## Background
Makers of electron microscopes and light-duty chip tools need a high vacuum free of oil vapour, with little vibration at the chamber. They need a magnetically levitated turbomolecular pump, backed by a small dry pump and run by an existing separate controller.

## Goals
- At least 350 L/s of nitrogen, measured with the inlet protection fitted.
- Ultimate pressure below 1e-7 mbar; outlet pressure up to 0.1 mbar.
- Runs upright, horizontal or upside down.
- Survives a mains failure at full speed.
- Objects 5 mm or more across in every direction must not reach the rotor. What stops them must come out by hand for washing.
- If the rotor fails at speed, the housing holds together and keeps the fragments in.
- Production cost of at most 4,500 euros at 600 pumps a year.

## Constraints
- Inlet: JIS B 2290 VG150, 235 mm across and 12 mm thick, eight 12 mm holes on a 210 mm circle. The pump carries the seal groove.
- Outlet KF25; nitrogen purge inlet KF10; controller cable on a MIL-DTL-26482 receptacle, shell 20, 41 contacts.
- Some tools stand the pump on feet 25 mm across and at least 10 mm high. These need M8 threads 16 mm deep on a 154 mm circle: four from 45° and four from 70°, at 90° steps, anticlockwise from the outlet seen from above.
- At most 220 mm from the inlet face to the lowest point, nothing beyond 130 mm from the axis, and at most 14 kg.
- Room air of 10 to 35 °C, no cooling water. The inlet flange may be baked at 100 °C.
- Gases are nitrogen, argon and hydrogen. No oil, grease or zinc plating may face the vacuum.

The designer's answer:

## How much rotor the inlet needs

Nitrogen at room temperature strikes an opening at 11.8 L/s per cm². I make the blade tips 136 mm across and the top row's root 62 mm. That ring has 115 cm², so 1,360 L/s arrive and the blades must keep 26% to reach 350 L/s. A 110 mm rotor on the same root offers 65 cm² and would have to keep 46%, after the screen's loss. It is too small.

Blades must move at a speed comparable to the molecules' 470 m/s. At 48,000 rpm the tips run at π × 0.136 × 800 = 342 m/s.

Going from 0.1 to 1e-7 mbar takes a compression of 1e6. I use 14 rotor rows with 13 stator rows between them, in only three designs. The top rows are 8 mm tall at 35° to capture gas, the middle ones 4.5 mm at 30°, and the lower ones 2.5 mm at 20° to compress it.

The rotor holds about 0.38 L of aluminium (1.06 kg) and the shaft with its fittings adds 0.5 kg. The magnets therefore carry about 15 N, in any direction.

## Four choices that set the layout

| Choice | Taken | Rejected | Why it loses |
|---|---|---|---|
| Motor and bearings | on a column inside a bell-shaped rotor | in line below the rotor | column and rotor overlap by 82 mm; in line, the pump is about 282 mm tall against 220 |
| Stator rows | stamped half rings | milled rings | 660 vanes a pump, 396,000 a year, to mill one by one |
| Casing | two turned flanges welded to a tube | one piece from bar | a 235 × 140 mm blank weighs 48 kg for a part under 5 kg |
| Base | aluminium | stainless steel | about 0.86 L of metal: 2.3 kg becomes 6.8 kg, and the pump 16.5 kg against 14 |

The cost limit decides the second and third rows. Ports and connector sit on three flats of the base, so all of them stay inside the inlet flange's outline.

## Getting stators between the blades of a one-piece rotor

The rotor is one piece of 7075, so no disc joints can shift its balance. The stator rows therefore come in halves that slide in from the sides. A spacer ring drops over each pair, pinches its rims and sets the pitch. Axial gaps are at least 1 mm. The rims' 135 mm bore reaches in between the 136 mm blade tips, so gas cannot fly straight back through the 1 mm gap around the rotor.

An O-ring under the inlet flange presses on the whole stack. At an estimated 3.7 N/mm over 459 mm it gives 1.7 kN, and it takes up the length error of 13 rings.

## Floating 15 N in any position

Each radial magnet has two poles of 5 × 15 mm, with 140 turns at 0.55 A on each, across 0.25 mm. The field is μ0 × 77 / 0.25 mm = 0.39 T and the pull is 8 N. The coils can grow no wider, because each must pass between its fitted neighbours from the bore.

With the shaft horizontal, the centre of mass lies 52 mm from the lower bearing on a 66 mm span, so the upper bearing carries 12 N. If one magnet points straight up, it needs 0.55 × √(12/8.3) = 0.66 A. This is the weakest point of the levitation.

The axial magnets pull a 46 mm disc across 0.4 mm. With 230 turns at 0.8 A the field is 0.29 T. Over 660 mm² of pole the pull is 22 N, enough for the upright and upside-down positions. Lifting off the stops, where the gaps are wider, takes about 1 A in either kind of magnet for a moment.

## Landing when the current stops

Dry hybrid ball bearings stand clear of the shaft by 0.12 mm radially and 0.2 mm axially, about half the magnet gaps. They lie outside the two radial magnets, so the targets never move further than the bearings allow. One bearing at the top takes radial load only; a pair at the bottom also stops axial travel.

## Holding a crash, holding back heat

Eight A4-80 M6 screws join casing and base. In shear they bear 8 × 20.1 mm² × 480 MPa × 84 mm = 6.5 kNm. That is where they break; the torque of a bursting rotor has yet to be worked out and set against it. The steel tube, 3 mm thick, surrounds the aluminium spacers.

The tube also keeps baking heat from the base. It conducts 0.19 W/K, or 7 W with the flange at 100 °C and the base at 65 °C. An aluminium tube would pass 75 W.

Purge nitrogen enters the base's wiring gallery, rises along the shaft and leaves past the top bearing under the rotor's skirt. Potting closes the column's lead slots, so the gas has no short cut.

## Materials and processes at 600 a year

| Pieces | Material | Process | What it asks of the shape |
|---|---|---|---|
| Casing | 304 | turned, TIG welded, bored as one | 1 mm sockets, stock in the bore |
| Base, cover | 6061-T6, nickel plated | turned, milled | flats for ports |
| Rotor | 7075-T6 | turned, five-axis milled, balanced | cutter room between blades |
| Stator halves | 5052-H32 | stamped and bent | slits beside the vanes, spokes wider at the rim |
| Spacers, column, core rings | 6061-T6 | turned; column and core rings also milled | steps true to each other |
| Shaft | 420 | turned, hardened, ground | a relief between thread and disc seat |
| Axial yokes, thrust disc, end nut | 430, magnetic yet stainless | turned; disc ground, upper yoke and nut milled | chamfers that clear the roots they seat in |
| Cores, targets | NO20 electrical steel | laminations bonded, ground | teeth wider than the sheet is thick |
| Magnet sleeve | titanium grade 5 | turned, ground, shrunk on | lead-in cone |
| Ports, gap ring, retainers, collars | 304 | turned | plain steps |
| Screen, its ring | 301 | punched; bent wire | webs over one thickness |
| Coils, formers | copper; insulation film | wound | narrow enough to pass each other |
| Potting | epoxy | poured under vacuum | open bottom |
| Sensor bobbin, lead bushes | PEEK | turned | walls of 0.9 mm or more |

Bought parts are the touchdown bearings, SmCo magnet, 41-pin receptacle, Hall sensor, thermistor, FKM O-rings, screws and label. Bearings and seals are stock sizes.

## Building from the column outward

1. Fit coils to their cores, stack the cores in the column and pot them. Add the top bearing and screw the column to the base.
2. Load the shaft, shrink the rotor's spigot into its steel head and bolt it. The aluminium spigot tightens as it warms. Balance, then lower the rotor over the column.
3. From below, fit the upper yoke with its bearings, then disc, nut, gap ring and lower yoke.
4. Fit connector, cover and ports.
5. Slide in two stator halves and lower a spacer, 13 times in all.
6. Lower the welded casing, screw it down, and add screen and ring.

## Check against the brief

| Target | Verdict |
|---|---|
| 350 L/s with protection | to be tested; estimate 400 |
| Below 1e-7 mbar; outlet at 0.1 mbar | to be tested; estimates 7e-8 and 0.13. Creep behind the spacers is not in these |
| Any position | missed at 0.8 A axial and 0.55 A radial. Upright or upside down the rotor stays afloat, 22 N against 15, but lift-off takes about 1 A. Horizontal, lift-off takes about 1 A too; after it the controller must give about 0.7 A, and coil heat is to be tested at 0.8 A |
| Mains failure | to be tested; bearings are replaced after hard landings |
| Little vibration at the chamber | to be measured at the inlet flange at full speed; balancing and the contact-free bearings serve it |
| 5 mm objects; out by hand | met: openings are 4.0 mm across corners, and the ring has two pinch tabs |
| Failed rotor contained | to be tested; the joint bears 6.5 kNm |
| 4,500 euros | not costed; stamped stators, three row designs, the welded casing and bearings of stock size serve it |
| Interfaces and feet | met: VG150 flange of 235 × 12 mm with eight 12 mm holes on 210 mm and a seal groove; KF25, KF10 and shell 20 with 41 contacts; M8 threads 16 mm deep on 154 mm, four from 45° and four from 70°. Feet 10 mm high hold the cover 2 mm off the floor |
| 220 mm; 130 mm from axis; 14 kg | met: 200 mm, 117.5 mm, 12 kg |
| 35 °C air, no water | to be tested, also with argon, which cools the rotor less than nitrogen; rotor estimated at 105 °C in 40 °C air |
| 100 °C bake | to be tested; FKM seals and the steel tube serve it |
| Gases; clean vacuum side | met for the materials: nothing is oiled, greased or zinc plated, and the bearings run dry. The rotor's 7075 does hold about 6% zinc, bound in the alloy. Compression of hydrogen is to be tested: its molecules fly at some 1,750 m/s, far faster than the blades |

Three points remain. A sudden inrush of 1 bar, shared as 77 mbar a stage, is estimated to bend the stator halves by 0.5 mm of the 0.8 mm left when the rotor rests on its axial stop; a load that strikes all at once can double that to 1 mm, and they touch. The stress would double too, from 130 to 260 MPa, past the 230 MPa at which 5052-H32 breaks. This stays open: the halves need thicker sheet, as wider gaps alone would not save them, proved by a sudden venting. The rotor's skirt runs at an estimated 200 MPa against a yield of 420, so it carries no holes. Creep and start-stop fatigue at 105 °C are not in that comparison and must be calculated before release. The outlet's screws lie partly under its clamp rim and need a ball-end key.

## Too little current to lift the rotor

The model that follows still rates the magnets at 0.55 and 0.8 A, and at those currents the rotor stays on its stops. Before release they must be rated a fifth above the bare need, for 1.2 A at lift-off and the radial ones for 0.8 A steadily, if the existing controller can give that; if not, the coils of both kinds must be rewound with more turns of thinner wire, within its voltage.

design.py (build123d, millimetres) builds the pieces and their assembly, and ends with product, the parts list, where each made piece names the folder of its shop programs. Its other words: bodies: what moves as one, the first standing still; joins: how the copies of a body hold; joints: a tree, each at 0 in the pose drawn; order: each copy with the way it comes from, and how far; show: about six seconds of the product at work; yearly: how many are made in a year; spec: the ratings, loads, sizes and flows of such a product; harnesses: wires and cables with their ends, holds and runs, cut to length. Part 1 of 2:

FILE: design.py
"""Magnetically levitated turbomolecular pump: 450 L/s at the bare inlet, 48,000 rpm, five controlled axes."""
from collections import namedtuple
from itertools import accumulate
from math import atan2, cos, degrees, hypot, pi, radians, sin, sqrt, tan

from build123d import *


# Names that end in _Z are heights in the pump; _D are diameters.
HEIGHT, PORT_Z = 200, 33
EDGE, SLIP, GLUE, BOND = 0.5, 0.06, 0.05, 0.02
PITCH = {3: 0.5, 4: 0.7, 5: 0.8, 6: 1, 8: 1.25}
CLEAR = {3: 3.4, 4: 4.5, 5: 5.5, 6: 6.6}
SINK_D, SCREW_VENT = 6.8, 0.8

# Casing. The inlet is a JIS B 2290 VG150 flange.
INLET_D, INLET_T, INLET_BORE, INLET_NECK = 235, 12, 142, 8
INLET_HOLE, INLET_GROOVE, INLET_GROOVE_H = 12, (175, 185), 3
CASING_D, CASING_BORE, FOOT_Z, FOOT_T = 156, 150, 60, 8
NECK_D, TUBE_SEAT_D, TUBE_SEAT_H = 160, CASING_D + 0.1, 1
TUBE_Z, NECK_Z = FOOT_Z + FOOT_T - TUBE_SEAT_H, HEIGHT - INLET_T - INLET_NECK
SCREEN_Z, SCREEN_D, SCREEN_T = 192, 141.5, 0.4
MESH_AF, MESH_PITCH, MESH_D = 3.5, 4, 131
RING_WIRE, RING_GROOVE_D, RING_ARC, RING_BEND, RING_TAB = 2, 143, 340, 4, 6
LABEL_Z, LABEL_H, LABEL_T, LABEL_FROM, LABEL_ARC = 102, 50, 0.1, -114, 115

# Hole circles: diameter, count, first angle
INLET_HOLES, CASING_HOLES, COVER_HOLES = (210, 8, 22.5), (168, 8, 22.5), (88, 8, 22.5)
LEG_HOLES, ANCHOR_HOLES, COOLER_HOLES, EARTH_HOLE = (154, 4, 45), (154, 4, 70), (117, 4, 45), (166, 1, -70)
COLUMN_HOLES, YOKE_HOLES, AXIAL_HOLES = (85, 6, 0), (65, 4, 22.5), (52.5, 4, 45)
UPPER_HOLES, LOWER_HOLES, WIRE_WAYS = (43.5, 4, 0), (31, 3, 0), (62.5, 4, 45)
ROTOR_HOLES, TOP_BALANCE, JACK_HOLES = (31, 6, 0), (53, 8, 0), (CASING_HOLES[0], 2, 30)

# Base and bottom cover. The foot flange closes on the base; in a rotor crash its eight M6 screws (8 Nm) bear 6.5 kNm in shear.
BASE_Z, BASE_D, FLAT, BASE_SPIGOT_D = 8, 180, 84, CASING_BORE - 0.1
STACK_Z, CHANNEL_Z, BASE_BORE, GALLERY_D, GALLERY_Z = 67, 51, 72, 92, (22, 42)
WELL_D, WELL_X, OUTLET_END, PURGE_DRILL = 19, 59, 49, 5
THREAD_DEPTH = {3: 7, 4: 8, 6: 14, 8: 16}
COVER_D, COVER_T, COVER_STEP_D, COVER_NOTCH = 96, 4, 84, 8
COVER_BORE, COVER_FLOOR = 70, 3
CORD, CORD_GROOVE_W, CORD_GROOVE_H, SEAL_Z, CASING_SEAL, COVER_SEAL = 2.5, 3.3, 1.9, 61, 146, 74

# Side ports: ISO 2861 KF25 outlet and KF10 purge
Port = namedtuple("Port", "reach rim recess tube bore flange holes")
OUTLET = Port(108, 40, 26.2, 28, 24, 48, (40, 4, 45))  # its screws take a ball-end key
PURGE = Port(110, 30, 12.2, 14, 10, 46, (38, 4, 45))
KF_RIM, KF_RECESS, KF_TAPER, PORT_T = 3, 2.5, 15, 5
PORT_SPIGOT, PORT_CORD, PORT_GROOVE_W, PORT_GROOVE_H = 4, 2, 2.6, 1.5

# Connector: MIL-DTL-26482, shell 20, 41 pins
SOCKET_REACH, SOCKET_D, SOCKET_BORE, SOCKET_PLATE, SOCKET_T, SOCKET_HOLES = 100, 31.7, 28.7, 36.5, 2, (41.5, 4, 45)
INSERT_D, INSERT_TOP, PIN_D, PIN_BACK, PIN_FRONT = 25, 11, 1, 7, 15
PIN_RINGS = [(0, 1, 0), (7, 6, 0), (14, 14, 5), (21, 20, 9)]

# Pumping stages, from the outlet upward: a stator row, then the rotor row above it
Stage = namedtuple("Stage", "name drum root row_h blades angle thick stator_h vanes lean hub sheet neck")
LOW = Stage("Lower", 84, 108, 2.5, 48, 20, 0.6, 2.5, 28, 24, 108, 0.6, 2.4)
MID = Stage("Middle", 84, 92, 4.5, 36, 30, 0.9, 3.5, 24, 30, 92, 0.6, 2.4)
TOP = Stage("Upper", 58, 62, 8, 20, 35, 0.8, 6, 17, 35, 66, 1, 3)
STAGES = [LOW] * 8 + [MID] * 3 + [TOP] * 2
ROTOR_D, ROW_GAP, STACK_PLAY, SPACER_VENT = 136, 1, 0.2, 1.5
SPACER_BORE, SPACER_D, SPACER_STEP_D, SPACER_STEP, SPACER_LAP = 138, CASING_BORE - 2 * STACK_PLAY, 144, 2, 1.5
STATOR_D, SPOKE, GUSSET, SLIT, K_FACTOR = 143.7, 1.2, 12, 0.8, 0.38
RIM_BORE, RIM_SLIT = 135, 1.6  # the stators' rims reach in between the blade tips, so that no gas flies straight back past them
*STATOR_Z, SHOULDER_Z = accumulate((s.stator_h + s.row_h + 2 * ROW_GAP for s in STAGES), initial=STACK_Z)
SKIRT_Z, ROTOR_TOP_Z = STACK_Z - ROW_GAP - LOW.row_h, SHOULDER_Z - ROW_GAP
ROWS = [(SKIRT_Z, LOW)] + [(z + s.stator_h + ROW_GAP, s) for z, s in zip(STATOR_Z, STAGES)]
WEB_Z, WEB_T, BELL_D, BELL_TOP_D, ROTOR_RECESS_D, BALANCE_DEPTH = 155, 11, 71, 41, 42, 5

# Column, radial bearings and motor
COLUMN_Z, COLUMN_D, COLUMN_TOP_D, COLUMN_FLANGE_D, COLUMN_FLANGE_T = 40, 67, 53, 96, 6
LIP_D, LIP_T, WIRE_WAY, WIRE_SLOT, WIRE_SLOT_Z, POTTING_Z, POTTING_MOUTH = 33, 2, 6, 8, (57.5, 122), 47.5, 27
COLUMN_BORE, CORE_D, CORE_BORE, LINER = 58, 57.97, 25, 0.2
CORE_RING_BORE, LEAD_NOTCH, KEY_NOTCH, KEY_ANGLE = 54, (12, 4), 2, 225
POLES, POLE_W, POLE_ROOT_D, COIL_SPAN, FORMER_SPAN, FORMER_T, FORMER_PLAY = 8, 5, 51, (15, 24.2), (14.5, 25.3), 0.25, 0.1
Radial = namedtuple("Radial", "name offset core_h target_h build")
MAGNET = Radial("Magnet", 33, 15, 17, 3.2)
SENSOR = Radial("Sensor", 17.5, 3, 5, 1)
MOTOR_Z, MOTOR_H, TEETH, TOOTH_W, TOOTH_ROOT_D, SHOE_T, SLOT_MOUTH = 92.5, 12, 12, 4, 42, 1.2, 1.8
WINDING_BORE, WINDING_D, WINDING_END, PROBE, PROBE_X = 28, 50, 7, (12, 3, 1.5), 13
UPPER_BEARING, LOWER_BEARING, NIP = (25, 37, 7), (12, 21, 5), 0.05  # sizes 6805 and 6801; their outer rings stand proud, under the retainers
RETAINER_T, UPPER_RETAINER_D, LOWER_RETAINER_D, LOWER_LIP_D = 2.5, 52, 40, 18
UPPER_RETAINER_Z, LOWER_RETAINER_Z = 146, 43
COLUMN_TOP_Z, UPPER_SEAT_Z = UPPER_RETAINER_Z - NIP, UPPER_RETAINER_Z - UPPER_BEARING[2]
CORE_STOP_Z = MOTOR_Z + MAGNET.offset + MAGNET.core_h / 2
MOTOR_RING = (MOTOR_H / 2, SENSOR.offset - SENSOR.core_h / 2)  # the rings between the cores, from the motor's middle
SENSOR_RING = (SENSOR.offset + SENSOR.core_h / 2, MAGNET.offset - MAGNET.core_h / 2)

# Shaft; the play in the touchdown bearings is half the magnet gaps
RADIAL_GAP, RADIAL_PLAY, AXIAL_GAP, AXIAL_PLAY = 0.25, 0.12, 0.4, 0.2
SHAFT_D, END_SEAT_D, HEAD_D, HEAD_T, SPIGOT_D, SPIGOT_H = 16, 15.5, 40, 5, 16, 4
SHRINK, COLLAR_SHRINK, SLEEVE_SHRINK, SLEEVE_LEAD, DISC_PLAY = 0.015, 0.025, 0.025, (0.3, 1), 0.005
TARGET_D, COLLAR_D, COLLAR_H, PM_D, PM_H = CORE_BORE - 2 * RADIAL_GAP, 24, 4.5, 22, 21
DISC_D, DISC_T, DISC_BORE, HUB_D = 46, 4, 9, 14.5
NUT_THREAD, NUT_PITCH, NUT_H, NUT_FLATS, NUT_HEX_H, RELIEF_D, RELIEF_W = 8, 1, 8, 13, 4.5, 6.5, 2
JOURNAL_Z = MOTOR_Z + MAGNET.offset + MAGNET.target_h / 2
END_COLLAR_Z = 2 * MOTOR_Z - JOURNAL_Z - COLLAR_H

# Axial bearing and sensor
YOKE_Z, YOKE_FLANGE_D, YOKE_FLANGE_T, YOKE_NOTCH, LOWER_YOKE_H, GAP_RING_D, GAP_RING_LIP = 26, 71, 5, 6, 12, 61, 1.5
WINDOW, WINDOW_H, AXIAL_COIL_H, LEAD_HOLE, YOKE_THREAD = (27, 41), 9, 8.5, 4, 6.5
BUSH_D, BUSH_BORE, BUSH_L = 5, 3, 9
BOBBIN_D, BOBBIN_T, PICKUP, PICKUP_H, PICKUP_GAP = 24, 2, (7, 14), 2.5, 1
YOKE_TOP_Z, PAIR_Z = LOWER_RETAINER_Z - NIP, LOWER_RETAINER_Z - 2 * LOWER_BEARING[2]
DISC_Z = YOKE_Z - AXIAL_GAP - DISC_T
GAP_RING_Z, NUT_Z = DISC_Z - AXIAL_GAP, DISC_Z - NUT_H
BOBBIN_Z, PICKUP_Z, PICKUP_LEAD_Y = GAP_RING_Z - LOWER_YOKE_H, NUT_Z - PICKUP_GAP - PICKUP_H, -6
LEAD_Z = (YOKE_Z + WINDOW_H / 2, GAP_RING_Z - WINDOW_H / 2)

UPWARD = (Align.CENTER, Align.CENTER, Align.MIN)


def polar(r, angle, z=0):
    return (r * cos(radians(angle)), r * sin(radians(angle)), z)


def places(circle, z=0):
    d, count, first = circle
    return [polar(d / 2, first + 360 * k / count, z) for k in range(count)]


def side(angle):
    """The flat of the base that faces this way, with its origin on the port's axis."""
    return Plane(polar(FLAT, angle, PORT_Z), x_dir=polar(1, angle + 90), z_dir=polar(1, angle)).location


OUTLET_SIDE, PURGE_SIDE, SOCKET_SIDE = side(0), side(180), side(-90)


def boss(d, z0, z1, mode=Mode.ADD):
    with Locations((0, 0, min(z0, z1))):
        Cylinder(d / 2, abs(z1 - z0), align=UPWARD, mode=mode)


def bore(d, z0, z1):
    boss(d, z0, z1, Mode.SUBTRACT)


def groove(inside, outside, z0, z1):
    with Locations((0, 0, z0)):
        add(ring(inside, outside, z1 - z0), mode=Mode.SUBTRACT)


def holes(circle, d, z0, z1):
    with Locations(*places(circle)):
        bore(d, z0, z1)


def tapped(circle, size, z, way=-1, depth=None):
    """Blind threads from the face at z, drilled three pitches deeper."""
    depth = depth or THREAD_DEPTH[size]
    holes(circle, size, z, z + way * depth)
    holes(circle, size - PITCH[size], z, z + way * (depth + 3 * PITCH[size]))


def rims(part, *circles):
    """The round edges about the axis with these diameters and heights."""
    return [e for e in part.edges().filter_by(GeomType.CIRCLE) for d, z in circles
            if abs(e.radius - d / 2) < 1e-4 and (e.arc_center - Vector(0, 0, z)).length < 1e-4]


def ring(inside, outside, height):
    with BuildPart() as part:
        with BuildSketch():
            Circle(outside / 2)
            Circle(inside / 2, mode=Mode.SUBTRACT)
        extrude(amount=height)
    return part.part


# Casing: welded from inside with stock on, then bored and faced as one

def make_inlet_flange():
    """Its step presses an O-ring on the top spacer, which holds the stack with some 1.7 kN; its shoulder is the stack's stop."""
    neck, shoulder, ledge = NECK_Z - HEIGHT, SHOULDER_Z - HEIGHT, SCREEN_Z - HEIGHT
    with BuildPart() as part:
        boss(INLET_D, -INLET_T, 0)
        boss(NECK_D, neck - TUBE_SEAT_H, -INLET_T)  # weld neck
        bore(TUBE_SEAT_D, neck - TUBE_SEAT_H, neck)
        bore(SPACER_BORE, neck, 0)
        bore(INLET_BORE, ledge, 0)
        bore(RING_GROOVE_D, ledge + SCREEN_T, ledge + SCREEN_T + RING_WIRE)
        bore(SPACER_STEP_D + 2 * STACK_PLAY, neck, shoulder + STACK_PLAY)
        bore(CASING_BORE, neck, shoulder - SPACER_STEP + PORT_GROOVE_H)
        chamfer(rims(part, (INLET_D, 0), (INLET_D, -INLET_T), (INLET_BORE, 0)), EDGE)
        groove(*INLET_GROOVE, -INLET_GROOVE_H, 0)
        holes(INLET_HOLES, INLET_HOLE, -INLET_T, 0)
    return part.part


def make_casing_tube(stock=0):
    return ring(CASING_BORE - 2 * stock, CASING_D, NECK_Z - TUBE_Z)


def make_foot_flange(stock=0):
    with BuildPart() as part:
        boss(BASE_D, -stock, FOOT_T)
        bore(CASING_BORE - 2 * stock, -stock, FOOT_T)
        bore(TUBE_SEAT_D, FOOT_T - TUBE_SEAT_H, FOOT_T)
        chamfer(rims(part, (BASE_D, -stock), (BASE_D, FOOT_T)), EDGE)
        chamfer(rims(part, (CASING_BORE - 2 * stock, -stock)), 2 * EDGE)  # lead-in for the O-ring
        holes(CASING_HOLES, CLEAR[6], 0, FOOT_T)
        holes(JACK_HOLES, 6, 0, FOOT_T)  # here two casing screws jack the casing off its O-ring
    return part.part


def mesh_rows():
    """The middles of the screen's hexagons, row by row."""
    span = range(-int(MESH_D / MESH_PITCH), int(MESH_D / MESH_PITCH))
    grid = [[(MESH_PITCH * (i + j % 2 / 2), MESH_PITCH * j * sqrt(3) / 2) for i in span] for j in span]
    return [inside for row in grid if (inside := [p for p in row if hypot(*p) < MESH_D / 2])]


def make_screen():
    with BuildPart() as part:
        with BuildSketch():
            Circle(SCREEN_D / 2)
            with Locations(*[p for row in mesh_rows() for p in row]):
                RegularPolygon(MESH_AF / 2, 6, major_radius=False, rotation=30, mode=Mode.SUBTRACT)
        extrude(amount=SCREEN_T, clean=False)
    return part.part


def make_screen_ring():
    # Keeps the screen in when the pump stands upside down on its chamber, and comes out when its two tabs are pinched
    r = (RING_GROOVE_D - RING_WIRE) / 2
    with BuildPart() as part:
        with BuildLine():
            hoop = CenterArc((0, 0), r, 0, RING_ARC)
            for end, way in ((0, -1), (1, 1)):
                bend = JernArc(hoop @ end, (hoop % end) * way, RING_BEND, 90 * way)
                Line(bend @ 1, bend @ 1 + (bend % 1) * RING_TAB)
        with BuildSketch(Plane.XZ), Locations((r, 0)):
            Circle(RING_WIRE / 2)
        sweep()
    return part.part


# Base and ports

def make_base():
    """Origin on the axis, level with the pump's underside."""
    top = FOOT_Z
    with BuildPart() as part:
        boss(BASE_D, BASE_Z, top)
        boss(BASE_SPIGOT_D, top, STACK_Z - SPACER_LAP - STACK_PLAY)
        boss(SPACER_STEP_D - SLIP, top, STACK_Z)
        groove(CASING_BORE - 2 * CORD_GROOVE_H, CASING_BORE, SEAL_Z, SEAL_Z + CORD_GROOVE_W)
        bore(SPACER_BORE, CHANNEL_Z, STACK_Z)  # gas channel
        bore(BASE_BORE, BASE_Z, CHANNEL_Z)
        bore(GALLERY_D, *GALLERY_Z)  # gallery for leads and purge gas
        chamfer(rims(part, (BASE_D, BASE_Z), (BASE_BORE, CHANNEL_Z)), EDGE)
        chamfer(rims(part, (BASE_D, top)), 2 * EDGE)  # the seam under the foot flange
        with Locations(OUTLET_SIDE, PURGE_SIDE, SOCKET_SIDE):
            Box(BASE_D, BASE_D, BASE_D / 2 - FLAT, align=UPWARD, mode=Mode.SUBTRACT)
        for flat, d, depth, circle, size in side_bores():
            with Locations(flat):
                bore(d, -depth, 0)
                bore(d + 2 * PORT_GROOVE_W, -PORT_GROOVE_H, 0)
                tapped(circle, size, 0)
        with Locations(PURGE_SIDE):
            bore(PURGE_DRILL, BASE_BORE / 2 - FLAT, 0)
        with Locations((WELL_X, 0)):
            bore(WELL_D, PORT_Z, CHANNEL_Z)
        tapped(CASING_HOLES, 6, top)
        holes(COLUMN_HOLES, 5, GALLERY_Z[1], CHANNEL_Z)
        for circle, size in underside_threads():
            tapped(circle, size, BASE_Z, 1)
    return part.part


def side_bores():
    """Flat, bore, its depth, screw circle and screw size of outlet, purge port and connector."""
    return [(OUTLET_SIDE, OUTLET.tube, FLAT - OUTLET_END, OUTLET.holes, 4),
            (PURGE_SIDE, PURGE.tube, PORT_SPIGOT + 1, PURGE.holes, 4),
            (SOCKET_SIDE, OUTLET.tube, FLAT - GALLERY_D / 2 + 5, SOCKET_HOLES, 3)]


def underside_threads():
    return [(COVER_HOLES, 4), (EARTH_HOLE, 4), (COOLER_HOLES, 6), (LEG_HOLES, 8), (ANCHOR_HOLES, 8)]


def make_cover():
    with BuildPart() as part:
        boss(COVER_STEP_D, 0, BASE_Z)
        boss(COVER_D, BASE_Z - COVER_T, BASE_Z)
        bore(COVER_BORE, COVER_FLOOR, BASE_Z)
        chamfer(rims(part, (COVER_STEP_D, 0)), EDGE)
        groove(COVER_SEAL, COVER_SEAL + 2 * CORD_GROOVE_W, BASE_Z - CORD_GROOVE_H, BASE_Z)
        holes(COVER_HOLES, CLEAR[4], 0, BASE_Z)
        holes(COVER_HOLES, COVER_NOTCH, 0, BASE_Z - COVER_T)
    return part.part


def make_port(port):
    face = port.reach - FLAT
    taper = (port.rim - port.tube) / 2 * tan(radians(KF_TAPER))
    with BuildPart() as part:
        boss(port.tube - SLIP, -PORT_SPIGOT, 0)
        boss(port.flange, 0, PORT_T)
        boss(port.tube, PORT_T, face)
        boss(port.rim, face - KF_RIM, face)
        with Locations((0, 0, face - KF_RIM - taper)):
            Cone(port.tube / 2, port.rim / 2, taper, align=UPWARD)
        bore(port.bore, -PORT_SPIGOT, face)
        bore(port.recess, face - KF_RECESS, face)
        holes(port.holes, CLEAR[4], 0, PORT_T)
    return part.part


def make_outlet_port():
    return make_port(OUTLET)


def make_purge_port():
    return make_port(PURGE)


# Pumping stages. The rotor turns clockwise seen from the inlet, upper blade edges leading; run-up tightens the end nut.

def blade(stage):
    with BuildPart() as part:
        with BuildSketch(Plane.YZ.offset(stage.root / 2 - 1)):
            Rectangle(ROTOR_D, stage.thick, rotation=-stage.angle)
            Rectangle(ROTOR_D, stage.row_h, mode=Mode.INTERSECT)
            Rectangle(stage.row_h / tan(radians(stage.angle)) + stage.thick, ROTOR_D, mode=Mode.INTERSECT)
        extrude(amount=ROTOR_D / 2)
        Cylinder(ROTOR_D / 2, 2 * stage.row_h, rotation=(0, 0, 180), mode=Mode.INTERSECT)
    return part.part


def rotor_bell(bladed=True):
    """The turned rotor, about the face that sits on the shaft; before blading its discs reach to the tips."""
    skirt, top = SKIRT_Z - WEB_Z, ROTOR_TOP_Z - WEB_Z
    cone = (BELL_D - BELL_TOP_D) / 2
    with BuildPart() as part:
        for z, stage in ROWS:
            boss(stage.drum, skirt, z - WEB_Z + stage.row_h)
            boss(stage.root if bladed else ROTOR_D, z - WEB_Z, z - WEB_Z + stage.row_h)
        bore(BELL_D, skirt, -cone)
        with Locations((0, 0, -cone)):
            Cone(BELL_D / 2, BELL_TOP_D / 2 + SPIGOT_H, cone - SPIGOT_H, align=UPWARD, mode=Mode.SUBTRACT)
        groove(SPIGOT_D + SHRINK, BELL_TOP_D, -SPIGOT_H, 0)  # the spigot sits in the steel head, so heat and speed tighten it
        bore(ROTOR_RECESS_D, WEB_T, top)
        chamfer(rims(part, (ROTOR_RECESS_D, top), (BELL_D, skirt)), EDGE)
    return part.part


def make_rotor():
    # The skirt runs at 200 MPa and bears no holes: it is balanced by scraping its bore
    shapes = {stage: blade(stage) for stage in (LOW, MID, TOP)}
    blades = [Pos(Z=z - WEB_Z + s.row_h / 2) * Rot(Z=360 * (k + 0.5) / s.blades) * shapes[s] for z, s in ROWS for k in range(s.blades)]
    with BuildPart() as part:
        add(rotor_bell())
        holes(ROTOR_HOLES, CLEAR[4], 0, WEB_T)
        bore(6, -SPIGOT_H, WEB_T)  # M6: vents the shaft's recess, and takes a screw that jacks the rotor off
        tapped(TOP_BALANCE, 3, ROTOR_TOP_Z - WEB_Z, -1, BALANCE_DEPTH)
        add(blades)
    return part.part


def vane_span(stage):
    return stage.hub / 2 + SLIT, RIM_BORE / 2 - RIM_SLIT


def spoke_outline(stage):
    """A spoke along X. Its back widens to the neck at the rim, where an inrush of air bends it most."""
    hub, rim, back = stage.hub / 2 - EDGE, RIM_BORE / 2 + EDGE, SPOKE / 2 - stage.neck
    return [(hub, -SPOKE / 2), (rim - GUSSET, -SPOKE / 2), (rim, back), (rim, SPOKE / 2), (hub, SPOKE / 2)]


def vane_sector(stage):
    """Degrees from a spoke to the anticlockwise end of its share of the ring; the vane is cut from this sector."""
    return 180 / stage.vanes - degrees((2 * stage.neck - SPOKE + SLIT) / RIM_BORE)


def vane_edge(stage, x):
    """How far the free edge of a flat vane lies from the middle of its spoke, x along the spoke."""
    return x * tan(radians(vane_sector(stage))) - SLIT / 2


def bend_allowance(stage):
    return radians(stage.lean) * (1 + K_FACTOR) * stage.sheet


def spoke_angles(stage):
    return [90 - vane_sector(stage) - 180 * k / stage.vanes for k in range(stage.vanes)]


def make_stator(stage):
    # Vanes are bent up from spokes, not twisted on necks, so that a half slides in over its spacer
    # A 1 bar inrush, 77 mbar a stage, sags a half by some 0.5, at 130 MPa
    inner, outer = vane_span(stage)
    hinge = Axis((0, SPOKE / 2, 2 * stage.sheet), (1, 0, 0))
    with BuildPart() as vane:
        with BuildSketch():
            Polygon((inner, SPOKE / 2), (outer, SPOKE / 2), *[(x, vane_edge(stage, x) - bend_allowance(stage)) for x in (outer, inner)], align=None)
        leaf = extrude(amount=stage.sheet, mode=Mode.PRIVATE)
        revolve(leaf.faces().sort_by(Axis.Y)[0], hinge, stage.lean)
        add(leaf.rotate(hinge, stage.lean))
    spokes = [Rot(Z=a) for a in spoke_angles(stage)]
    with BuildPart() as part:
        with BuildSketch():
            Circle(STATOR_D / 2)
            Circle(RIM_BORE / 2, mode=Mode.SUBTRACT)
            Circle(stage.hub / 2)
            with Locations(*spokes):
                Polygon(*spoke_outline(stage), align=None)
            Circle(stage.drum / 2 + ROW_GAP, mode=Mode.SUBTRACT)
            split(bisect_by=Plane.YZ)
        extrude(amount=stage.sheet)
        with Locations(*spokes):
            add(vane.part)
    return part.part


def make_spacer(stage):
    """Sits on a stator's rim; its skirt closes round that rim and centres on the ring below."""
    skirt, top = -stage.sheet - SPACER_LAP, stage.stator_h + stage.row_h + 2 * ROW_GAP - stage.sheet
    with BuildPart() as part:
        boss(SPACER_D, skirt, top - SPACER_STEP)
        boss(SPACER_STEP_D - SLIP, 0, top)
        bore(SPACER_STEP_D, skirt, 0)
        bore(SPACER_BORE, 0, top)
        chamfer(rims(part, (SPACER_STEP_D, skirt)), EDGE)  # lead-in, which draws the halves together
        if stage is MID:  # the room behind the stack is pumped at mid height, clear of both foreline and inlet
            with Locations(Location((0, 0, top / 2), (0, 90, 0))):
                bore(SPACER_VENT, 0, SPACER_D / 2)
    return part.part


def make_lower_stator():
    return make_stator(LOW)


def make_middle_stator():
    return make_stator(MID)


def make_upper_stator():
    return make_stator(TOP)


def make_lower_spacer():
    return make_spacer(LOW)


def make_middle_spacer():
    return make_spacer(MID)


def make_upper_spacer():
    return make_spacer(TOP)


# Column, radial bearings and motor

def wire_slots(mode):
    """The column's four ways for the leads, with heights from the face that sits on the base."""
    low, high = (z - CHANNEL_Z for z in WIRE_SLOT_Z)
    with Locations(*places(WIRE_WAYS)):
        boss(WIRE_WAY, COLUMN_Z - CHANNEL_Z, low + WIRE_WAY, mode)
    for middle in places(WIRE_WAYS, (low + high) / 2):
        with BuildSketch(Plane(middle, x_dir=(0, 0, 1), z_dir=(*middle[:2], 0)), mode=Mode.PRIVATE) as slot:
            SlotOverall(high - low, WIRE_SLOT)
        extrude(slot.sketch, WIRE_SLOT / 2, both=True, mode=mode)


def make_column():
    """Origin on the face that sits on the base."""
    foot, stop, seat, top = (z - CHANNEL_Z for z in (COLUMN_Z, CORE_STOP_Z, UPPER_SEAT_Z, COLUMN_TOP_Z))
    with BuildPart() as part:
        boss(BASE_BORE - SLIP, foot, 0)
        boss(COLUMN_FLANGE_D, 0, COLUMN_FLANGE_T)
        boss(COLUMN_D, 0, top)
        chamfer(rims(part, (COLUMN_D, top)), (COLUMN_D - COLUMN_TOP_D) / 2)
        bore(COLUMN_BORE, foot, stop)  # cores and rings are stacked against this shoulder
        bore(CORE_RING_BORE, foot, seat - LIP_T)
        bore(LIP_D, 0, top)
        bore(UPPER_BEARING[1], seat, top)
        chamfer(rims(part, (COLUMN_BORE, foot), (BASE_BORE - SLIP, foot)), EDGE)
        holes(COLUMN_HOLES, CLEAR[5], 0, COLUMN_FLANGE_T)
        holes(UPPER_HOLES, 3, seat - LIP_T, top)
        tapped(YOKE_HOLES, 3, foot, 1)
        wire_slots(Mode.SUBTRACT)
    return part.part


def make_core_ring(span, notched_faces):
    """Sets the distance between two cores; the leads pass through its notches to the column's slots."""
    height = span[1] - span[0]
    with BuildPart() as part:
        add(ring(CORE_RING_BORE, CORE_D, height))
        with Locations(*[(0, 0, height), (0, 0, 0)][:notched_faces]), PolarLocations(CORE_D / 2, *WIRE_WAYS[1:]):
            Box(LEAD_NOTCH[0], LEAD_NOTCH[0], 2 * LEAD_NOTCH[1], mode=Mode.SUBTRACT)
    return part.part


def make_motor_ring():
    return make_core_ring(MOTOR_RING, 2)


def make_sensor_ring():
    return make_core_ring(SENSOR_RING, 1)


def make_retainer(inside, outside, circle):
    with BuildPart() as part:
        add(ring(inside, outside, RETAINER_T))
        with Locations(*places(circle, RETAINER_T)):
            CounterSinkHole(CLEAR[3] / 2, SINK_D / 2, counter_sink_angle=90)
    return part.part


def make_upper_retainer():
    return make_retainer(LIP_D, UPPER_RETAINER_D, UPPER_HOLES)


def make_lower_retainer():
    return make_retainer(LOWER_LIP_D, LOWER_RETAINER_D, LOWER_HOLES)


def lamination(root_d):
    """The back of a core. A blade through one of the column's slots lines the notches up, and the potting keys them."""
    Circle(CORE_D / 2)
    Circle(root_d / 2, mode=Mode.SUBTRACT)
    with Locations(polar(CORE_D / 2, KEY_ANGLE)):
        Circle(KEY_NOTCH / 2, mode=Mode.SUBTRACT)


def make_core(kind):
    with BuildPart() as part:
        with BuildSketch():
            lamination(POLE_ROOT_D)
            with PolarLocations((CORE_BORE + POLE_ROOT_D) / 4, POLES, 180 / POLES):
                Rectangle((POLE_ROOT_D - CORE_BORE) / 2 + 2, POLE_W)
            Circle(CORE_BORE / 2, mode=Mode.SUBTRACT)
        extrude(amount=kind.core_h / 2, both=True)
    return part.part


def round_pole(kind, span, inside, wall):
    """A tube that stands this far off a pole along X."""
    with BuildPart() as part:
        with BuildSketch(Plane.YZ.offset(span[0])):
            for off, mode in ((inside + wall, Mode.ADD), (inside, Mode.SUBTRACT)):
                RectangleRounded(POLE_W + 2 * off, kind.core_h + 2 * off, off + FORMER_PLAY, mode=mode)
        extrude(amount=span[1] - span[0])
    return part.part


def make_former(kind):
    """Polyimide film between coil and pole; it stands out at both ends and seats on the core's back."""
    return round_pole(kind, FORMER_SPAN, FORMER_PLAY, FORMER_T)


def make_coil(kind):
    """Wound and bonded on its former, and narrow enough to go on from the bore between its fitted neighbours."""
    return round_pole(kind, COIL_SPAN, FORMER_PLAY + FORMER_T, kind.build)


def make_magnet_former():
    return make_former(MAGNET)


def make_sensor_former():
    return make_former(SENSOR)


def make_magnet_core():
    return make_core(MAGNET)


def make_sensor_core():
    return make_core(SENSOR)


def make_magnet_coil():
    return make_coil(MAGNET)


def make_sensor_coil():
    return make_coil(SENSOR)


def make_motor_core():
    with BuildPart() as part:
        with BuildSketch():
            lamination(TOOTH_ROOT_D)
            Circle(CORE_BORE / 2 + SHOE_T)
            with PolarLocations((CORE_BORE + TOOTH_ROOT_D) / 4, TEETH, 180 / TEETH):
                Rectangle((TOOTH_ROOT_D - CORE_BORE) / 2 + 1, TOOTH_W)
            Circle(CORE_BORE / 2, mode=Mode.SUBTRACT)
            with PolarLocations(CORE_BORE / 2, TEETH):
                Rectangle(4 * SHOE_T, SLOT_MOUTH, mode=Mode.SUBTRACT)
        extrude(amount=MOTOR_H / 2, both=True)
    return part.part


def make_motor_winding():
    """Three phases in star, two poles; the end turns arch over the teeth. The slots are lined by the core's epoxy coat."""
    reach = MOTOR_H / 2 + WINDING_END
    with BuildPart() as part:
        for way in (1, -1):
            boss(WINDING_D, way * (MOTOR_H / 2 + PROBE[2]), way * reach)
        boss(TOOTH_ROOT_D - 2 * LINER, -reach, reach)
        bore(WINDING_BORE, -reach, reach)
        fillet(rims(part, *[(d, z) for d in (WINDING_BORE, WINDING_D) for z in (reach, -reach)]), 1.5)
        with PolarLocations((WINDING_BORE + TOOTH_ROOT_D) / 4, TEETH, 180 / TEETH):
            Box(PROBE[0], TOOTH_W + 2 * LINER, MOTOR_H + 2 * PROBE[2], mode=Mode.SUBTRACT)
    return part.part


def make_potting():
    """Poured under vacuum round a mandrel, with the column upside down and its slots and holes taped; origin as the column's.
    It buries coils and leads and closes the slots, so the purge gas must rise along the shaft and leave at the top bearing."""
    level, motor, top = (z - CHANNEL_Z for z in (POTTING_Z, MOTOR_Z, UPPER_SEAT_Z - LIP_T))
    buried = [at(MOTOR_Z) * make_motor_core(), at(MOTOR_Z) * make_motor_winding(), HALL_PLACE * make_probe(), THERMISTOR_PLACE * make_probe()]
    for kind, span, spacer in ((MAGNET, SENSOR_RING, make_sensor_ring()), (SENSOR, MOTOR_RING, make_motor_ring())):
        core, coil = make_core(kind), make_coil(kind) + round_pole(kind, FORMER_SPAN, -GLUE, GLUE + FORMER_PLAY + FORMER_T)
        buried += [p * shape for shape, spots in ((core, core_places(kind)), (coil, coil_places(kind)), (spacer, ring_places(span))) for p in spots]
    with BuildPart() as part:
        boss(COLUMN_FLANGE_D, level, COLUMN_FLANGE_T)
        boss(COLUMN_D, level, top)
        with BuildPart(mode=Mode.INTERSECT):
            boss(CORE_D, level, CORE_STOP_Z - CHANNEL_Z)
            boss(CORE_RING_BORE, level, top)
            wire_slots(Mode.ADD)
        bore(CORE_BORE, level, top)
        bore(POTTING_MOUTH, CORE_STOP_Z - CHANNEL_Z, top)  # clear of the journal when it lands
        groove(WINDING_BORE, TOOTH_ROOT_D, motor - MOTOR_H / 2, motor + MOTOR_H / 2)  # the motor's slots are full
        with Locations((0, 0, -CHANNEL_Z)):
            add(buried, mode=Mode.SUBTRACT)
    return part.part


# Shaft and what it carries

def shaft_seats():
    """Diameter, start and end of the disc's seat, the lower journal, the end collar's seat, the targets' seat and the upper journal."""
    sizes = (DISC_BORE - DISC_PLAY, LOWER_BEARING[0] - 2 * RADIAL_PLAY, END_SEAT_D + COLLAR_SHRINK, SHAFT_D - BOND, UPPER_BEARING[0] - 2 * RADIAL_PLAY)
    steps = (DISC_Z + RELIEF_W, PAIR_Z - AXIAL_PLAY, LOWER_RETAINER_Z + AXIAL_PLAY, END_COLLAR_Z + COLLAR_H + 1, JOURNAL_Z, WEB_Z - HEAD_T)
    return [(d, z0 - WEB_Z, z1 - WEB_Z) for d, z0, z1 in zip(sizes, steps, steps[1:])]


def make_shaft(stock=0):
    """Origin on the face under the rotor; stock is what is left on the seats for grinding."""
    seats = [(d + 2 * stock, z0, z1) for d, z0, z1 in shaft_seats()]
    tip, relief = NUT_Z - WEB_Z, seats[0][1]
    with BuildPart() as part:
        boss(NUT_THREAD, tip, relief - RELIEF_W)
        boss(RELIEF_D, tip, relief)
        boss(HEAD_D, -HEAD_T, 0)
        for seat in seats:
            boss(*seat)
        bore(SPIGOT_D - 2 * stock, -HEAD_T, 0)
        chamfer(rims(part, (NUT_THREAD, tip)), 0.7)
        chamfer(rims(part, seats[2][:2], (SPIGOT_D - 2 * stock, 0)), EDGE + stock)
        holes(ROTOR_HOLES, 4, -HEAD_T, 0)
    return part.part


def make_magnet_target():
    return ring(SHAFT_D, TARGET_D, MAGNET.target_h)


def make_sensor_target():
    return ring(SHAFT_D, TARGET_D, SENSOR.target_h)


def make_collar():
    return ring(SHAFT_D, COLLAR_D, COLLAR_H)


def make_end_collar():
    return ring(END_SEAT_D, COLLAR_D, COLLAR_H)


def make_magnet_sleeve(stock=0):
    """Presses on the magnet with 9 MPa, which keeps it in compression at full speed."""
    size, (lead, length) = PM_D - SLEEVE_SHRINK, SLEEVE_LEAD
    with BuildPart() as part:
        add(ring(size - 2 * stock, COLLAR_D, PM_H))
        Cone(size / 2 + lead, size / 2 - lead, 2 * length, align=UPWARD, mode=Mode.SUBTRACT)
    return part.part


def make_thrust_disc(stock=0):
    hub = PAIR_Z - AXIAL_PLAY - DISC_Z
    with BuildPart() as part:
        boss(DISC_D, -stock, DISC_T)
        boss(HUB_D, 0, hub + stock)
        bore(DISC_BORE - 2 * stock, -stock, hub + stock)
        chamfer(rims(part, (DISC_BORE - 2 * stock, hub + stock)), EDGE + 2 * stock)  # clears the root of the shaft's shoulder
    return part.part


def make_end_nut():
    with BuildPart() as part:
        with BuildSketch():
            RegularPolygon(NUT_FLATS / 2, 6, major_radius=False)  # for a socket, while a peg spanner holds the rotor by its bolt heads
        extrude(amount=NUT_HEX_H)
        boss(HUB_D, NUT_HEX_H, NUT_H)
        add(ring(NUT_THREAD, HUB_D, NUT_H), mode=Mode.INTERSECT)
    return part.part


# Axial bearing. Each yoke has its origin on its pole face.

def yoke(height):
    with BuildPart() as part:
        add(ring(LOWER_LIP_D, COLUMN_BORE - SLIP, height))
        chamfer(rims(part, (COLUMN_BORE - SLIP, 0)), EDGE)  # clears the root of the gap ring's lip
        groove(*WINDOW, 0, WINDOW_H)
        with Locations(Location((0, 0, WINDOW_H / 2), (90, 0, 0))):
            bore(BUSH_D, WINDOW[1] / 2 - 1, COLUMN_BORE / 2)
    return part.part


def make_upper_yoke():
    top, flange = YOKE_TOP_Z - YOKE_Z, COLUMN_Z - YOKE_Z
    with BuildPart() as part:
        add(yoke(top))
        with Locations((0, 0, flange - YOKE_FLANGE_T)):
            add(ring(DISC_D, YOKE_FLANGE_D, YOKE_FLANGE_T))
        with BuildSketch(Plane.XY.offset(top)), PolarLocations(WIRE_WAYS[0] / 2 + YOKE_NOTCH / 2, *WIRE_WAYS[1:]):
            SlotCenterToCenter(YOKE_NOTCH, YOKE_NOTCH)
        extrude(amount=flange - YOKE_FLANGE_T - EDGE - top, mode=Mode.SUBTRACT)
        bore(LOWER_BEARING[1], PAIR_Z - YOKE_Z, top)
        holes(YOKE_HOLES, CLEAR[3], flange - YOKE_FLANGE_T, flange)
        holes(LOWER_HOLES, 3, WINDOW_H, top)
        tapped(AXIAL_HOLES, 3, 0, 1, YOKE_THREAD)
    return part.part


def make_lower_yoke():
    with BuildPart() as part:
        add(yoke(LOWER_YOKE_H))
        holes(AXIAL_HOLES, CLEAR[3], 0, LOWER_YOKE_H)
    return part.part


def make_gap_ring():
    """Its lips centre it on the upper yoke, and the lower yoke on it."""
    gap = YOKE_Z - GAP_RING_Z
    with BuildPart() as part:
        boss(GAP_RING_D, -GAP_RING_LIP, gap + GAP_RING_LIP)
        bore(COLUMN_BORE, -GAP_RING_LIP, 0)
        bore(COLUMN_BORE, gap, gap + GAP_RING_LIP)
        bore(DISC_D + 1, 0, gap)
        holes(AXIAL_HOLES, CLEAR[3], 0, gap)
    return part.part


def make_axial_coil():
    return ring(WINDOW[0] + 2 * LINER, WINDOW[1] - 2 * LINER, AXIAL_COIL_H)


def make_lead_bush():
    return ring(BUSH_BORE, BUSH_D - 2 * GLUE, BUSH_L)


def make_sensor_bobbin():
    seat = PICKUP_Z - BOBBIN_Z
    with BuildPart() as part:
        boss(BOBBIN_D, -BOBBIN_T, 0)
        boss(LOWER_LIP_D - 2 * GLUE, 0, seat)
        boss(PICKUP[0] - 2 * GLUE, 0, seat + PICKUP_H)
        with Locations((0, PICKUP_LEAD_Y)):
            bore(LEAD_HOLE, -BOBBIN_T, seat)
    return part.part


def make_axial_sensor_coil():
    return ring(*PICKUP, PICKUP_H)


# Bought parts

def make_screw(kind, size, length, vented=False):
    """ISO 4762 cap, ISO 7380 button, ISO 10642 countersunk or ISO 4026 set screw."""
    top = {4762: size, 7380: 0.55 * size}.get(kind, 0)
    key = {4762: {3: 2.5, 4: 3, 5: 4, 6: 5}[size], 4026: 1.5}.get(kind, 2)
    with BuildPart() as part:
        boss(size, -length, 0)
        if kind == 4762:
            boss(1.5 * size + 1, 0, top)
            chamfer(rims(part, (1.5 * size + 1, top)), size / 10)
        elif kind == 7380:
            boss(1.9 * size, 0, top)
            fillet(rims(part, (1.9 * size, top)), 0.45 * size)
        elif kind == 10642:
            Cone(size / 2, 1.12 * size, 0.62 * size, align=(Align.CENTER, Align.CENTER, Align.MAX))
        with BuildSketch(Plane.XY.offset(top)):
            RegularPolygon(key / 2, 6, major_radius=False)
        extrude(amount=-0.45 * size, mode=Mode.SUBTRACT)
        if vented:
            bore(SCREW_VENT, -length, top)
    return part.part


def make_o_ring(inside, cord):
    with BuildPart() as part:
        Torus((inside + cord) / 2, cord / 2)
    return part.part


def make_connector_shell():
    mouth = SOCKET_REACH - FLAT
    with BuildPart() as part:
        with BuildSketch():
            RectangleRounded(SOCKET_PLATE, SOCKET_PLATE, 3)
        extrude(amount=SOCKET_T)
        boss(SOCKET_D, 0, mouth)
        boss(OUTLET.tube - SLIP, -PORT_SPIGOT, 0)
        with Locations((0, 0, mouth - 4)), PolarLocations(SOCKET_D / 2, 3, 90):
            Cylinder(1, 2, rotation=(0, 90, 0))  # bayonet studs
        bore(INSERT_D, -PORT_SPIGOT, 0)
        bore(SOCKET_BORE, 0, mouth)
        holes(SOCKET_HOLES, CLEAR[3], 0, SOCKET_T)
    return part.part


def make_connector_insert():
    with BuildPart() as part:
        boss(INSERT_D, -PORT_SPIGOT, 0)
        boss(SOCKET_BORE, 0, INSERT_TOP)
        with Locations(*[p for circle in PIN_RINGS for p in places(circle)]):
            boss(PIN_D, -PIN_BACK, PIN_FRONT)
    return part.part


def make_probe():
    with BuildPart() as part:
        Box(*PROBE, align=(Align.MIN, Align.CENTER, Align.MIN))
    return part.part


def make_label():
    with BuildPart() as part:
        with BuildSketch(Plane.XZ), Locations((CASING_D / 2, 0)):
            Rectangle(LABEL_T, LABEL_H, align=Align.MIN)
        revolve(revolution_arc=LABEL_ARC)
    return part.part


# Places

def at(z, turn=0, over=False):
    return Pos(Z=z) * Rot(Z=turn) * Rot(X=180 * over)


def screws(circle, z, over=False):
    return [Pos(*p) * Rot(X=180 * over) for p in places(circle, z)]


WAY_ANGLES = [WIRE_WAYS[2] + 90 * k for k in range(4)]
HALL_PLACE, THERMISTOR_PLACE = (at(MOTOR_Z + MOTOR_H / 2, a) * Pos(X=PROBE_X) for a in WAY_ANGLES[:2])


def core_places(kind):
    return [at(MOTOR_Z + way * kind.offset) for way in (1, -1)]


def ring_places(span):
    return [at(MOTOR_Z + way * span[0], over=way < 0) for way in (1, -1)]


def coil_places(kind):
    return [at(MOTOR_Z + way * kind.offset, 360 * (k + 0.5) / POLES) for way in (1, -1) for k in range(POLES)]


def stator_places(stage):
    """Two halves a stage; the splits of neighbouring stages cross."""
    return [at(z, 90 * (k % 2) + half) for k, z in enumerate(STATOR_Z) if STAGES[k] is stage for half in (0, 180)]


def spacer_places(stage):
    return [at(z + s.sheet) for z, s in zip(STATOR_Z, STAGES) if s is stage]


def target_places(kind):
    return [at(MOTOR_Z + way * kind.offset - kind.target_h / 2) for way in (1, -1)]

COLLAR_Z = [MOTOR_Z + way * SENSOR.offset + dz for way in (1, -1) for dz in (SENSOR.target_h / 2, -SENSOR.target_h / 2 - COLLAR_H)]

if __name__ == "__main__":
    stator = {s: make_stator(s) for s in (LOW, MID, TOP)}
    spacer = {s: make_spacer(s) for s in (LOW, MID, TOP)}
    magnet_coil, sensor_coil = make_magnet_coil(), make_sensor_coil()
    magnet_former, sensor_former = make_magnet_former(), make_sensor_former()
    m6, m4, sunk = make_screw(4762, 6, 20), make_screw(4762, 4, 10), make_screw(10642, 3, 8, vented=True)
    port_seal = Pos(Z=-PORT_GROOVE_H / 2)
    assembly = Compound(children=[
        at(0) * make_base(),  # Base-1
        at(0) * make_cover(),  # Cover-1
        at(HEIGHT) * make_inlet_flange(),  # Inlet flange-1
        at(TUBE_Z) * make_casing_tube(),  # Casing tube-1
        at(FOOT_Z) * make_foot_flange(),  # Foot flange-1
        at(SCREEN_Z) * make_screen(),  # Screen-1
        at(SCREEN_Z + SCREEN_T + RING_WIRE / 2, -45) * make_screen_ring(),  # Screen ring-1
        at(LABEL_Z, LABEL_FROM) * make_label(),  # Label-1
        OUTLET_SIDE * make_outlet_port(),  # Outlet port-1
        PURGE_SIDE * make_purge_port(),  # Purge port-1
        SOCKET_SIDE * make_connector_shell(),  # Connector shell-1
        SOCKET_SIDE * make_connector_insert(),  # Connector insert-1
        at(WEB_Z) * make_rotor(),  # Rotor-1
        *[p * stator[LOW] for p in stator_places(LOW)],  # Lower stator
        *[p * stator[MID] for p in stator_places(MID)],  # Middle stator
        *[p * stator[TOP] for p in stator_places(TOP)],  # Upper stator
        *[p * spacer[LOW] for p in spacer_places(LOW)],  # Lower spacer
        *[p * spacer[MID] for p in spacer_places(MID)],  # Middle spacer
        *[p * spacer[TOP] for p in spacer_places(TOP)],  # Upper spacer
        at(WEB_Z) * make_shaft(),  # Shaft-1
        *[p * make_magnet_target() for p in target_places(MAGNET)],  # Magnet target
        *[p * make_sensor_target() for p in target_places(SENSOR)],  # Sensor target
        *[at(z) * make_collar() for z in COLLAR_Z],  # Collar
        at(END_COLLAR_Z) * make_end_collar(),  # End collar-1
        at(MOTOR_Z - PM_H / 2) * ring(SHAFT_D + 2 * GLUE, PM_D, PM_H),  # Motor magnet-1
        at(MOTOR_Z - PM_H / 2) * make_magnet_sleeve(),  # Magnet sleeve-1
        at(DISC_Z) * make_thrust_disc(),  # Thrust disc-1
        at(NUT_Z) * make_end_nut(),  # End nut-1
        at(CHANNEL_Z) * make_column(),  # Column-1
        *[p * make_magnet_core() for p in core_places(MAGNET)],  # Magnet core
        *[p * make_sensor_core() for p in core_places(SENSOR)],  # Sensor core
        *[p * make_sensor_ring() for p in ring_places(SENSOR_RING)],  # Sensor ring
        *[p * make_motor_ring() for p in ring_places(MOTOR_RING)],  # Motor ring
        *[p * magnet_former for p in coil_places(MAGNET)],  # Magnet former
        *[p * sensor_former for p in coil_places(SENSOR)],  # Sensor former
        *[p * magnet_coil for p in coil_places(MAGNET)],  # Magnet coil
        *[p * sensor_coil for p in coil_places(SENSOR)],  # Sensor coil
        at(MOTOR_Z) * make_motor_core(),  # Motor core-1
        at(MOTOR_Z) * make_motor_winding(),  # Motor winding-1
        HALL_PLACE * make_probe(),  # Speed sensor-1
        THERMISTOR_PLACE * make_probe(),  # Thermistor-1
        at(CHANNEL_Z) * make_potting(),  # Potting-1
        at(UPPER_SEAT_Z) * ring(*UPPER_BEARING),  # Upper touchdown bearing-1
        *[at(PAIR_Z + k * LOWER_BEARING[2]) * ring(*LOWER_BEARING) for k in range(2)],  # Lower touchdown bearing
        at(UPPER_RETAINER_Z) * make_upper_retainer(),  # Upper retainer-1
        at(LOWER_RETAINER_Z) * make_lower_retainer(),  # Lower retainer-1
        at(YOKE_Z) * make_upper_yoke(),  # Upper yoke-1
        at(GAP_RING_Z) * make_gap_ring(),  # Gap ring-1
        at(GAP_RING_Z, 180, True) * make_lower_yoke(),  # Lower yoke-1
        *[at(z) * make_axial_coil() for z in (YOKE_Z + WINDOW_H - AXIAL_COIL_H, GAP_RING_Z - WINDOW_H)],  # Axial coil
        *[Pos(0, -WINDOW[1] / 2, z) * Rot(X=90) * make_lead_bush() for z in LEAD_Z],  # Lead bush
        at(BOBBIN_Z) * make_sensor_bobbin(),  # Sensor bobbin-1
        at(PICKUP_Z) * make_axial_sensor_coil(),  # Axial sensor coil-1
        at(SEAL_Z + CORD_GROOVE_W / 2) * make_o_ring(CASING_SEAL, CORD),  # Casing O-ring-1
        at(SHOULDER_Z - SPACER_STEP + PORT_GROOVE_H / 2) * make_o_ring(SPACER_STEP_D, PORT_CORD),  # Stack O-ring-1
        at(BASE_Z - CORD_GROOVE_H / 2) * make_o_ring(COVER_SEAL, CORD),  # Cover O-ring-1
        *[flat * port_seal * make_o_ring(OUTLET.tube, PORT_CORD) for flat in (OUTLET_SIDE, SOCKET_SIDE)],  # Port O-ring
        PURGE_SIDE * port_seal * make_o_ring(PURGE.tube, PORT_CORD),  # Purge O-ring-1
        *[p * m6 for p in screws(CASING_HOLES, FOOT_Z + FOOT_T)],  # Casing screw
        *[p * make_screw(4762, 5, 14) for p in screws(COLUMN_HOLES, CHANNEL_Z + COLUMN_FLANGE_T)],  # Column screw
        *[p * m4 for p in screws(COVER_HOLES, BASE_Z - COVER_T, True)],  # Cover screw
        *[p * make_screw(4762, 4, 6) for p in screws(EARTH_HOLE, BASE_Z, True)],  # Earth screw
        *[OUTLET_SIDE * p * m4 for p in screws(OUTLET.holes, PORT_T)],  # Outlet screw
        *[PURGE_SIDE * p * m4 for p in screws(PURGE.holes, PORT_T)],  # Purge screw
        *[SOCKET_SIDE * p * make_screw(7380, 3, 8) for p in screws(SOCKET_HOLES, SOCKET_T)],  # Connector screw
        *[p * make_screw(4762, 4, 16) for p in screws(ROTOR_HOLES, WEB_Z + WEB_T)],  # Rotor bolt
        *[p * make_screw(4026, 3, 4, vented=True) for p in screws(TOP_BALANCE, ROTOR_TOP_Z)[::4]],  # Balance screw
        *[p * sunk for p in screws(UPPER_HOLES, UPPER_RETAINER_Z + RETAINER_T)],  # Upper retainer screw
        *[p * sunk for p in screws(LOWER_HOLES, LOWER_RETAINER_Z + RETAINER_T)],  # Lower retainer screw
        *[p * make_screw(4762, 3, 10, vented=True) for p in screws(YOKE_HOLES, COLUMN_Z - YOKE_FLANGE_T, True)],  # Upper yoke screw
        *[p * make_screw(4762, 3, 22, vented=True) for p in screws(AXIAL_HOLES, BOBBIN_Z, True)],  # Lower yoke screw
    ])


# Pieces, joins and order of assembly

UP, DOWN, FRONT = [0, 0, 1], [0, 0, -1], [0, -1, 0]
MADE = {
    ("stainless steel 304", "stainless steel"): ["Inlet flange", "Casing tube", "Foot flange", "Outlet port", "Purge port",
                                                 "Collar", "End collar", "Gap ring", "Upper retainer", "Lower retainer"],
    ("stainless spring steel 301", "stainless steel"): ["Screen", "Screen ring"],
    ("stainless steel 420", "stainless steel"): ["Shaft"],
    ("stainless steel 430", "stainless steel"): ["Thrust disc", "End nut", "Upper yoke", "Lower yoke"],
    ("titanium grade 5", "titanium"): ["Magnet sleeve"],
    ("aluminium 6061-T6", "nickel"): ["Base", "Cover"],
    ("aluminium 6061-T6", "aluminium"): ["Column", "Motor ring", "Sensor ring", "Lower spacer", "Middle spacer", "Upper spacer"],
    ("aluminium 7075-T6", "aluminium"): ["Rotor"],
    ("aluminium 5052-H32", "aluminium"): ["Lower stator", "Middle stator", "Upper stator"],
    ("electrical steel NO20", "steel"): ["Magnet core", "Sensor core", "Motor core", "Magnet target", "Sensor target"],
    ("copper winding", "copper"): ["Magnet coil", "Sensor coil", "Motor winding", "Axial coil", "Axial sensor coil"],
    ("insulation winding", "#c8801e plastic"): ["Magnet former", "Sensor former"],
    ("cast epoxy", "#5a4520 plastic"): ["Potting"],
    ("PEEK", "#b9a888 plastic"): ["Sensor bobbin", "Lead bush"],
}
SCREWS = {"Column screw": "ISO4762 M5x14", "Cover screw": "ISO4762 M4x10", "Earth screw": "ISO4762 M4x6",
          "Outlet screw": "ISO4762 M4x10", "Purge screw": "ISO4762 M4x10", "Connector screw": "ISO7380 M3x8", "Rotor bolt": "ISO4762 M4x16",
          "Balance screw": "ISO4026 M3x4 vented", "Upper retainer screw": "ISO10642 M3x8 vented", "Lower retainer screw": "ISO10642 M3x8 vented",
          "Upper yoke screw": "ISO4762 M3x10 vented", "Lower yoke screw": "ISO4762 M3x22 vented"}
SEALS = {"Casing O-ring": (CASING_SEAL, CORD), "Cover O-ring": (COVER_SEAL, CORD), "Stack O-ring": (SPACER_STEP_D, PORT_CORD),
         "Port O-ring": (OUTLET.tube, PORT_CORD), "Purge O-ring": (PURGE.tube, PORT_CORD)}
CONNECTOR = "hermetic receptacle MIL-DTL-26482 20-41, solder cups"
DRY_HYBRID = "full complement of Si3N4 balls, no cage or shields, dry MoS2, for landings from 48,000 rpm"
pieces = {
    **{name: {"folder": name.lower().replace(" ", "_"), "material": material, "finish": finish}
       for (material, finish), names in MADE.items() for name in names},
    **{name: {"bought": kind, "material": "stainless steel 304", "finish": "stainless steel"} for name, kind in SCREWS.items()},
    **{name: {"bought": f"ORING {d}x{cord}", "material": "rubber FKM"} for name, (d, cord) in SEALS.items()},
    "Casing screw": {"bought": "ISO4762 M6x20 A4-80", "material": "stainless steel 316", "finish": "stainless steel"},
    # The touchdown bearings stand still while the rotor floats
    "Upper touchdown bearing": {"bought": f"hybrid touchdown ball bearing 25 x 37 x 7, width +-0.01, {DRY_HYBRID}",
                                "material": "stainless steel 440C", "finish": "stainless steel", "grams": 20},
    "Lower touchdown bearing": {"bought": f"hybrid angular-contact touchdown ball bearing 12 x 21 x 5, in a pair matched to 10 +-0.02, {DRY_HYBRID}",
                                "material": "stainless steel 440C", "finish": "stainless steel", "grams": 6},
    "Motor magnet": {"bought": "SmCo ring magnet 22 x 16.1 x 21, two poles, outside ground h5, edges chamfered",
                     "material": "magnet SmCo", "finish": "steel", "grams": 31},
    "Connector shell": {"bought": CONNECTOR, "material": "stainless steel 304", "finish": "stainless steel", "grams": 35},
    "Connector insert": {"bought": CONNECTOR, "material": "cast epoxy", "finish": "#1f3d26 plastic", "grams": 15},
    "Speed sensor": {"bought": "two-wire Hall sensor 12 V 0.1 W, with leads", "finish": "black plastic", "grams": 0.1},
    "Thermistor": {"bought": "NTC thermistor 10k, with leads", "finish": "black plastic", "grams": 0.1},
    "Label": {"bought": "self-adhesive polyester label 157 x 50", "material": "PET", "finish": "white plastic", "grams": 1},
}
pieces["Screen ring"]["flexible"] = True
pieces["Shaft"]["threads"] = [{"male": True, "d": NUT_THREAD, "pitch": NUT_PITCH, "from": [0, 0, NUT_Z - WEB_Z], "to": [0, 0, DISC_Z - WEB_Z]}]
pieces["End nut"]["threads"] = [{"male": False, "d": NUT_THREAD, "pitch": NUT_PITCH, "from": [0, 0, 0], "to": [0, 0, NUT_H]}]


def copies(name, count, first=1):
    return [f"{name}-{k}" for k in range(first, first + count)]


def put(what, way, travel):
    return {"put": what if isinstance(what, list) else [what], "from": way, "travel": travel}
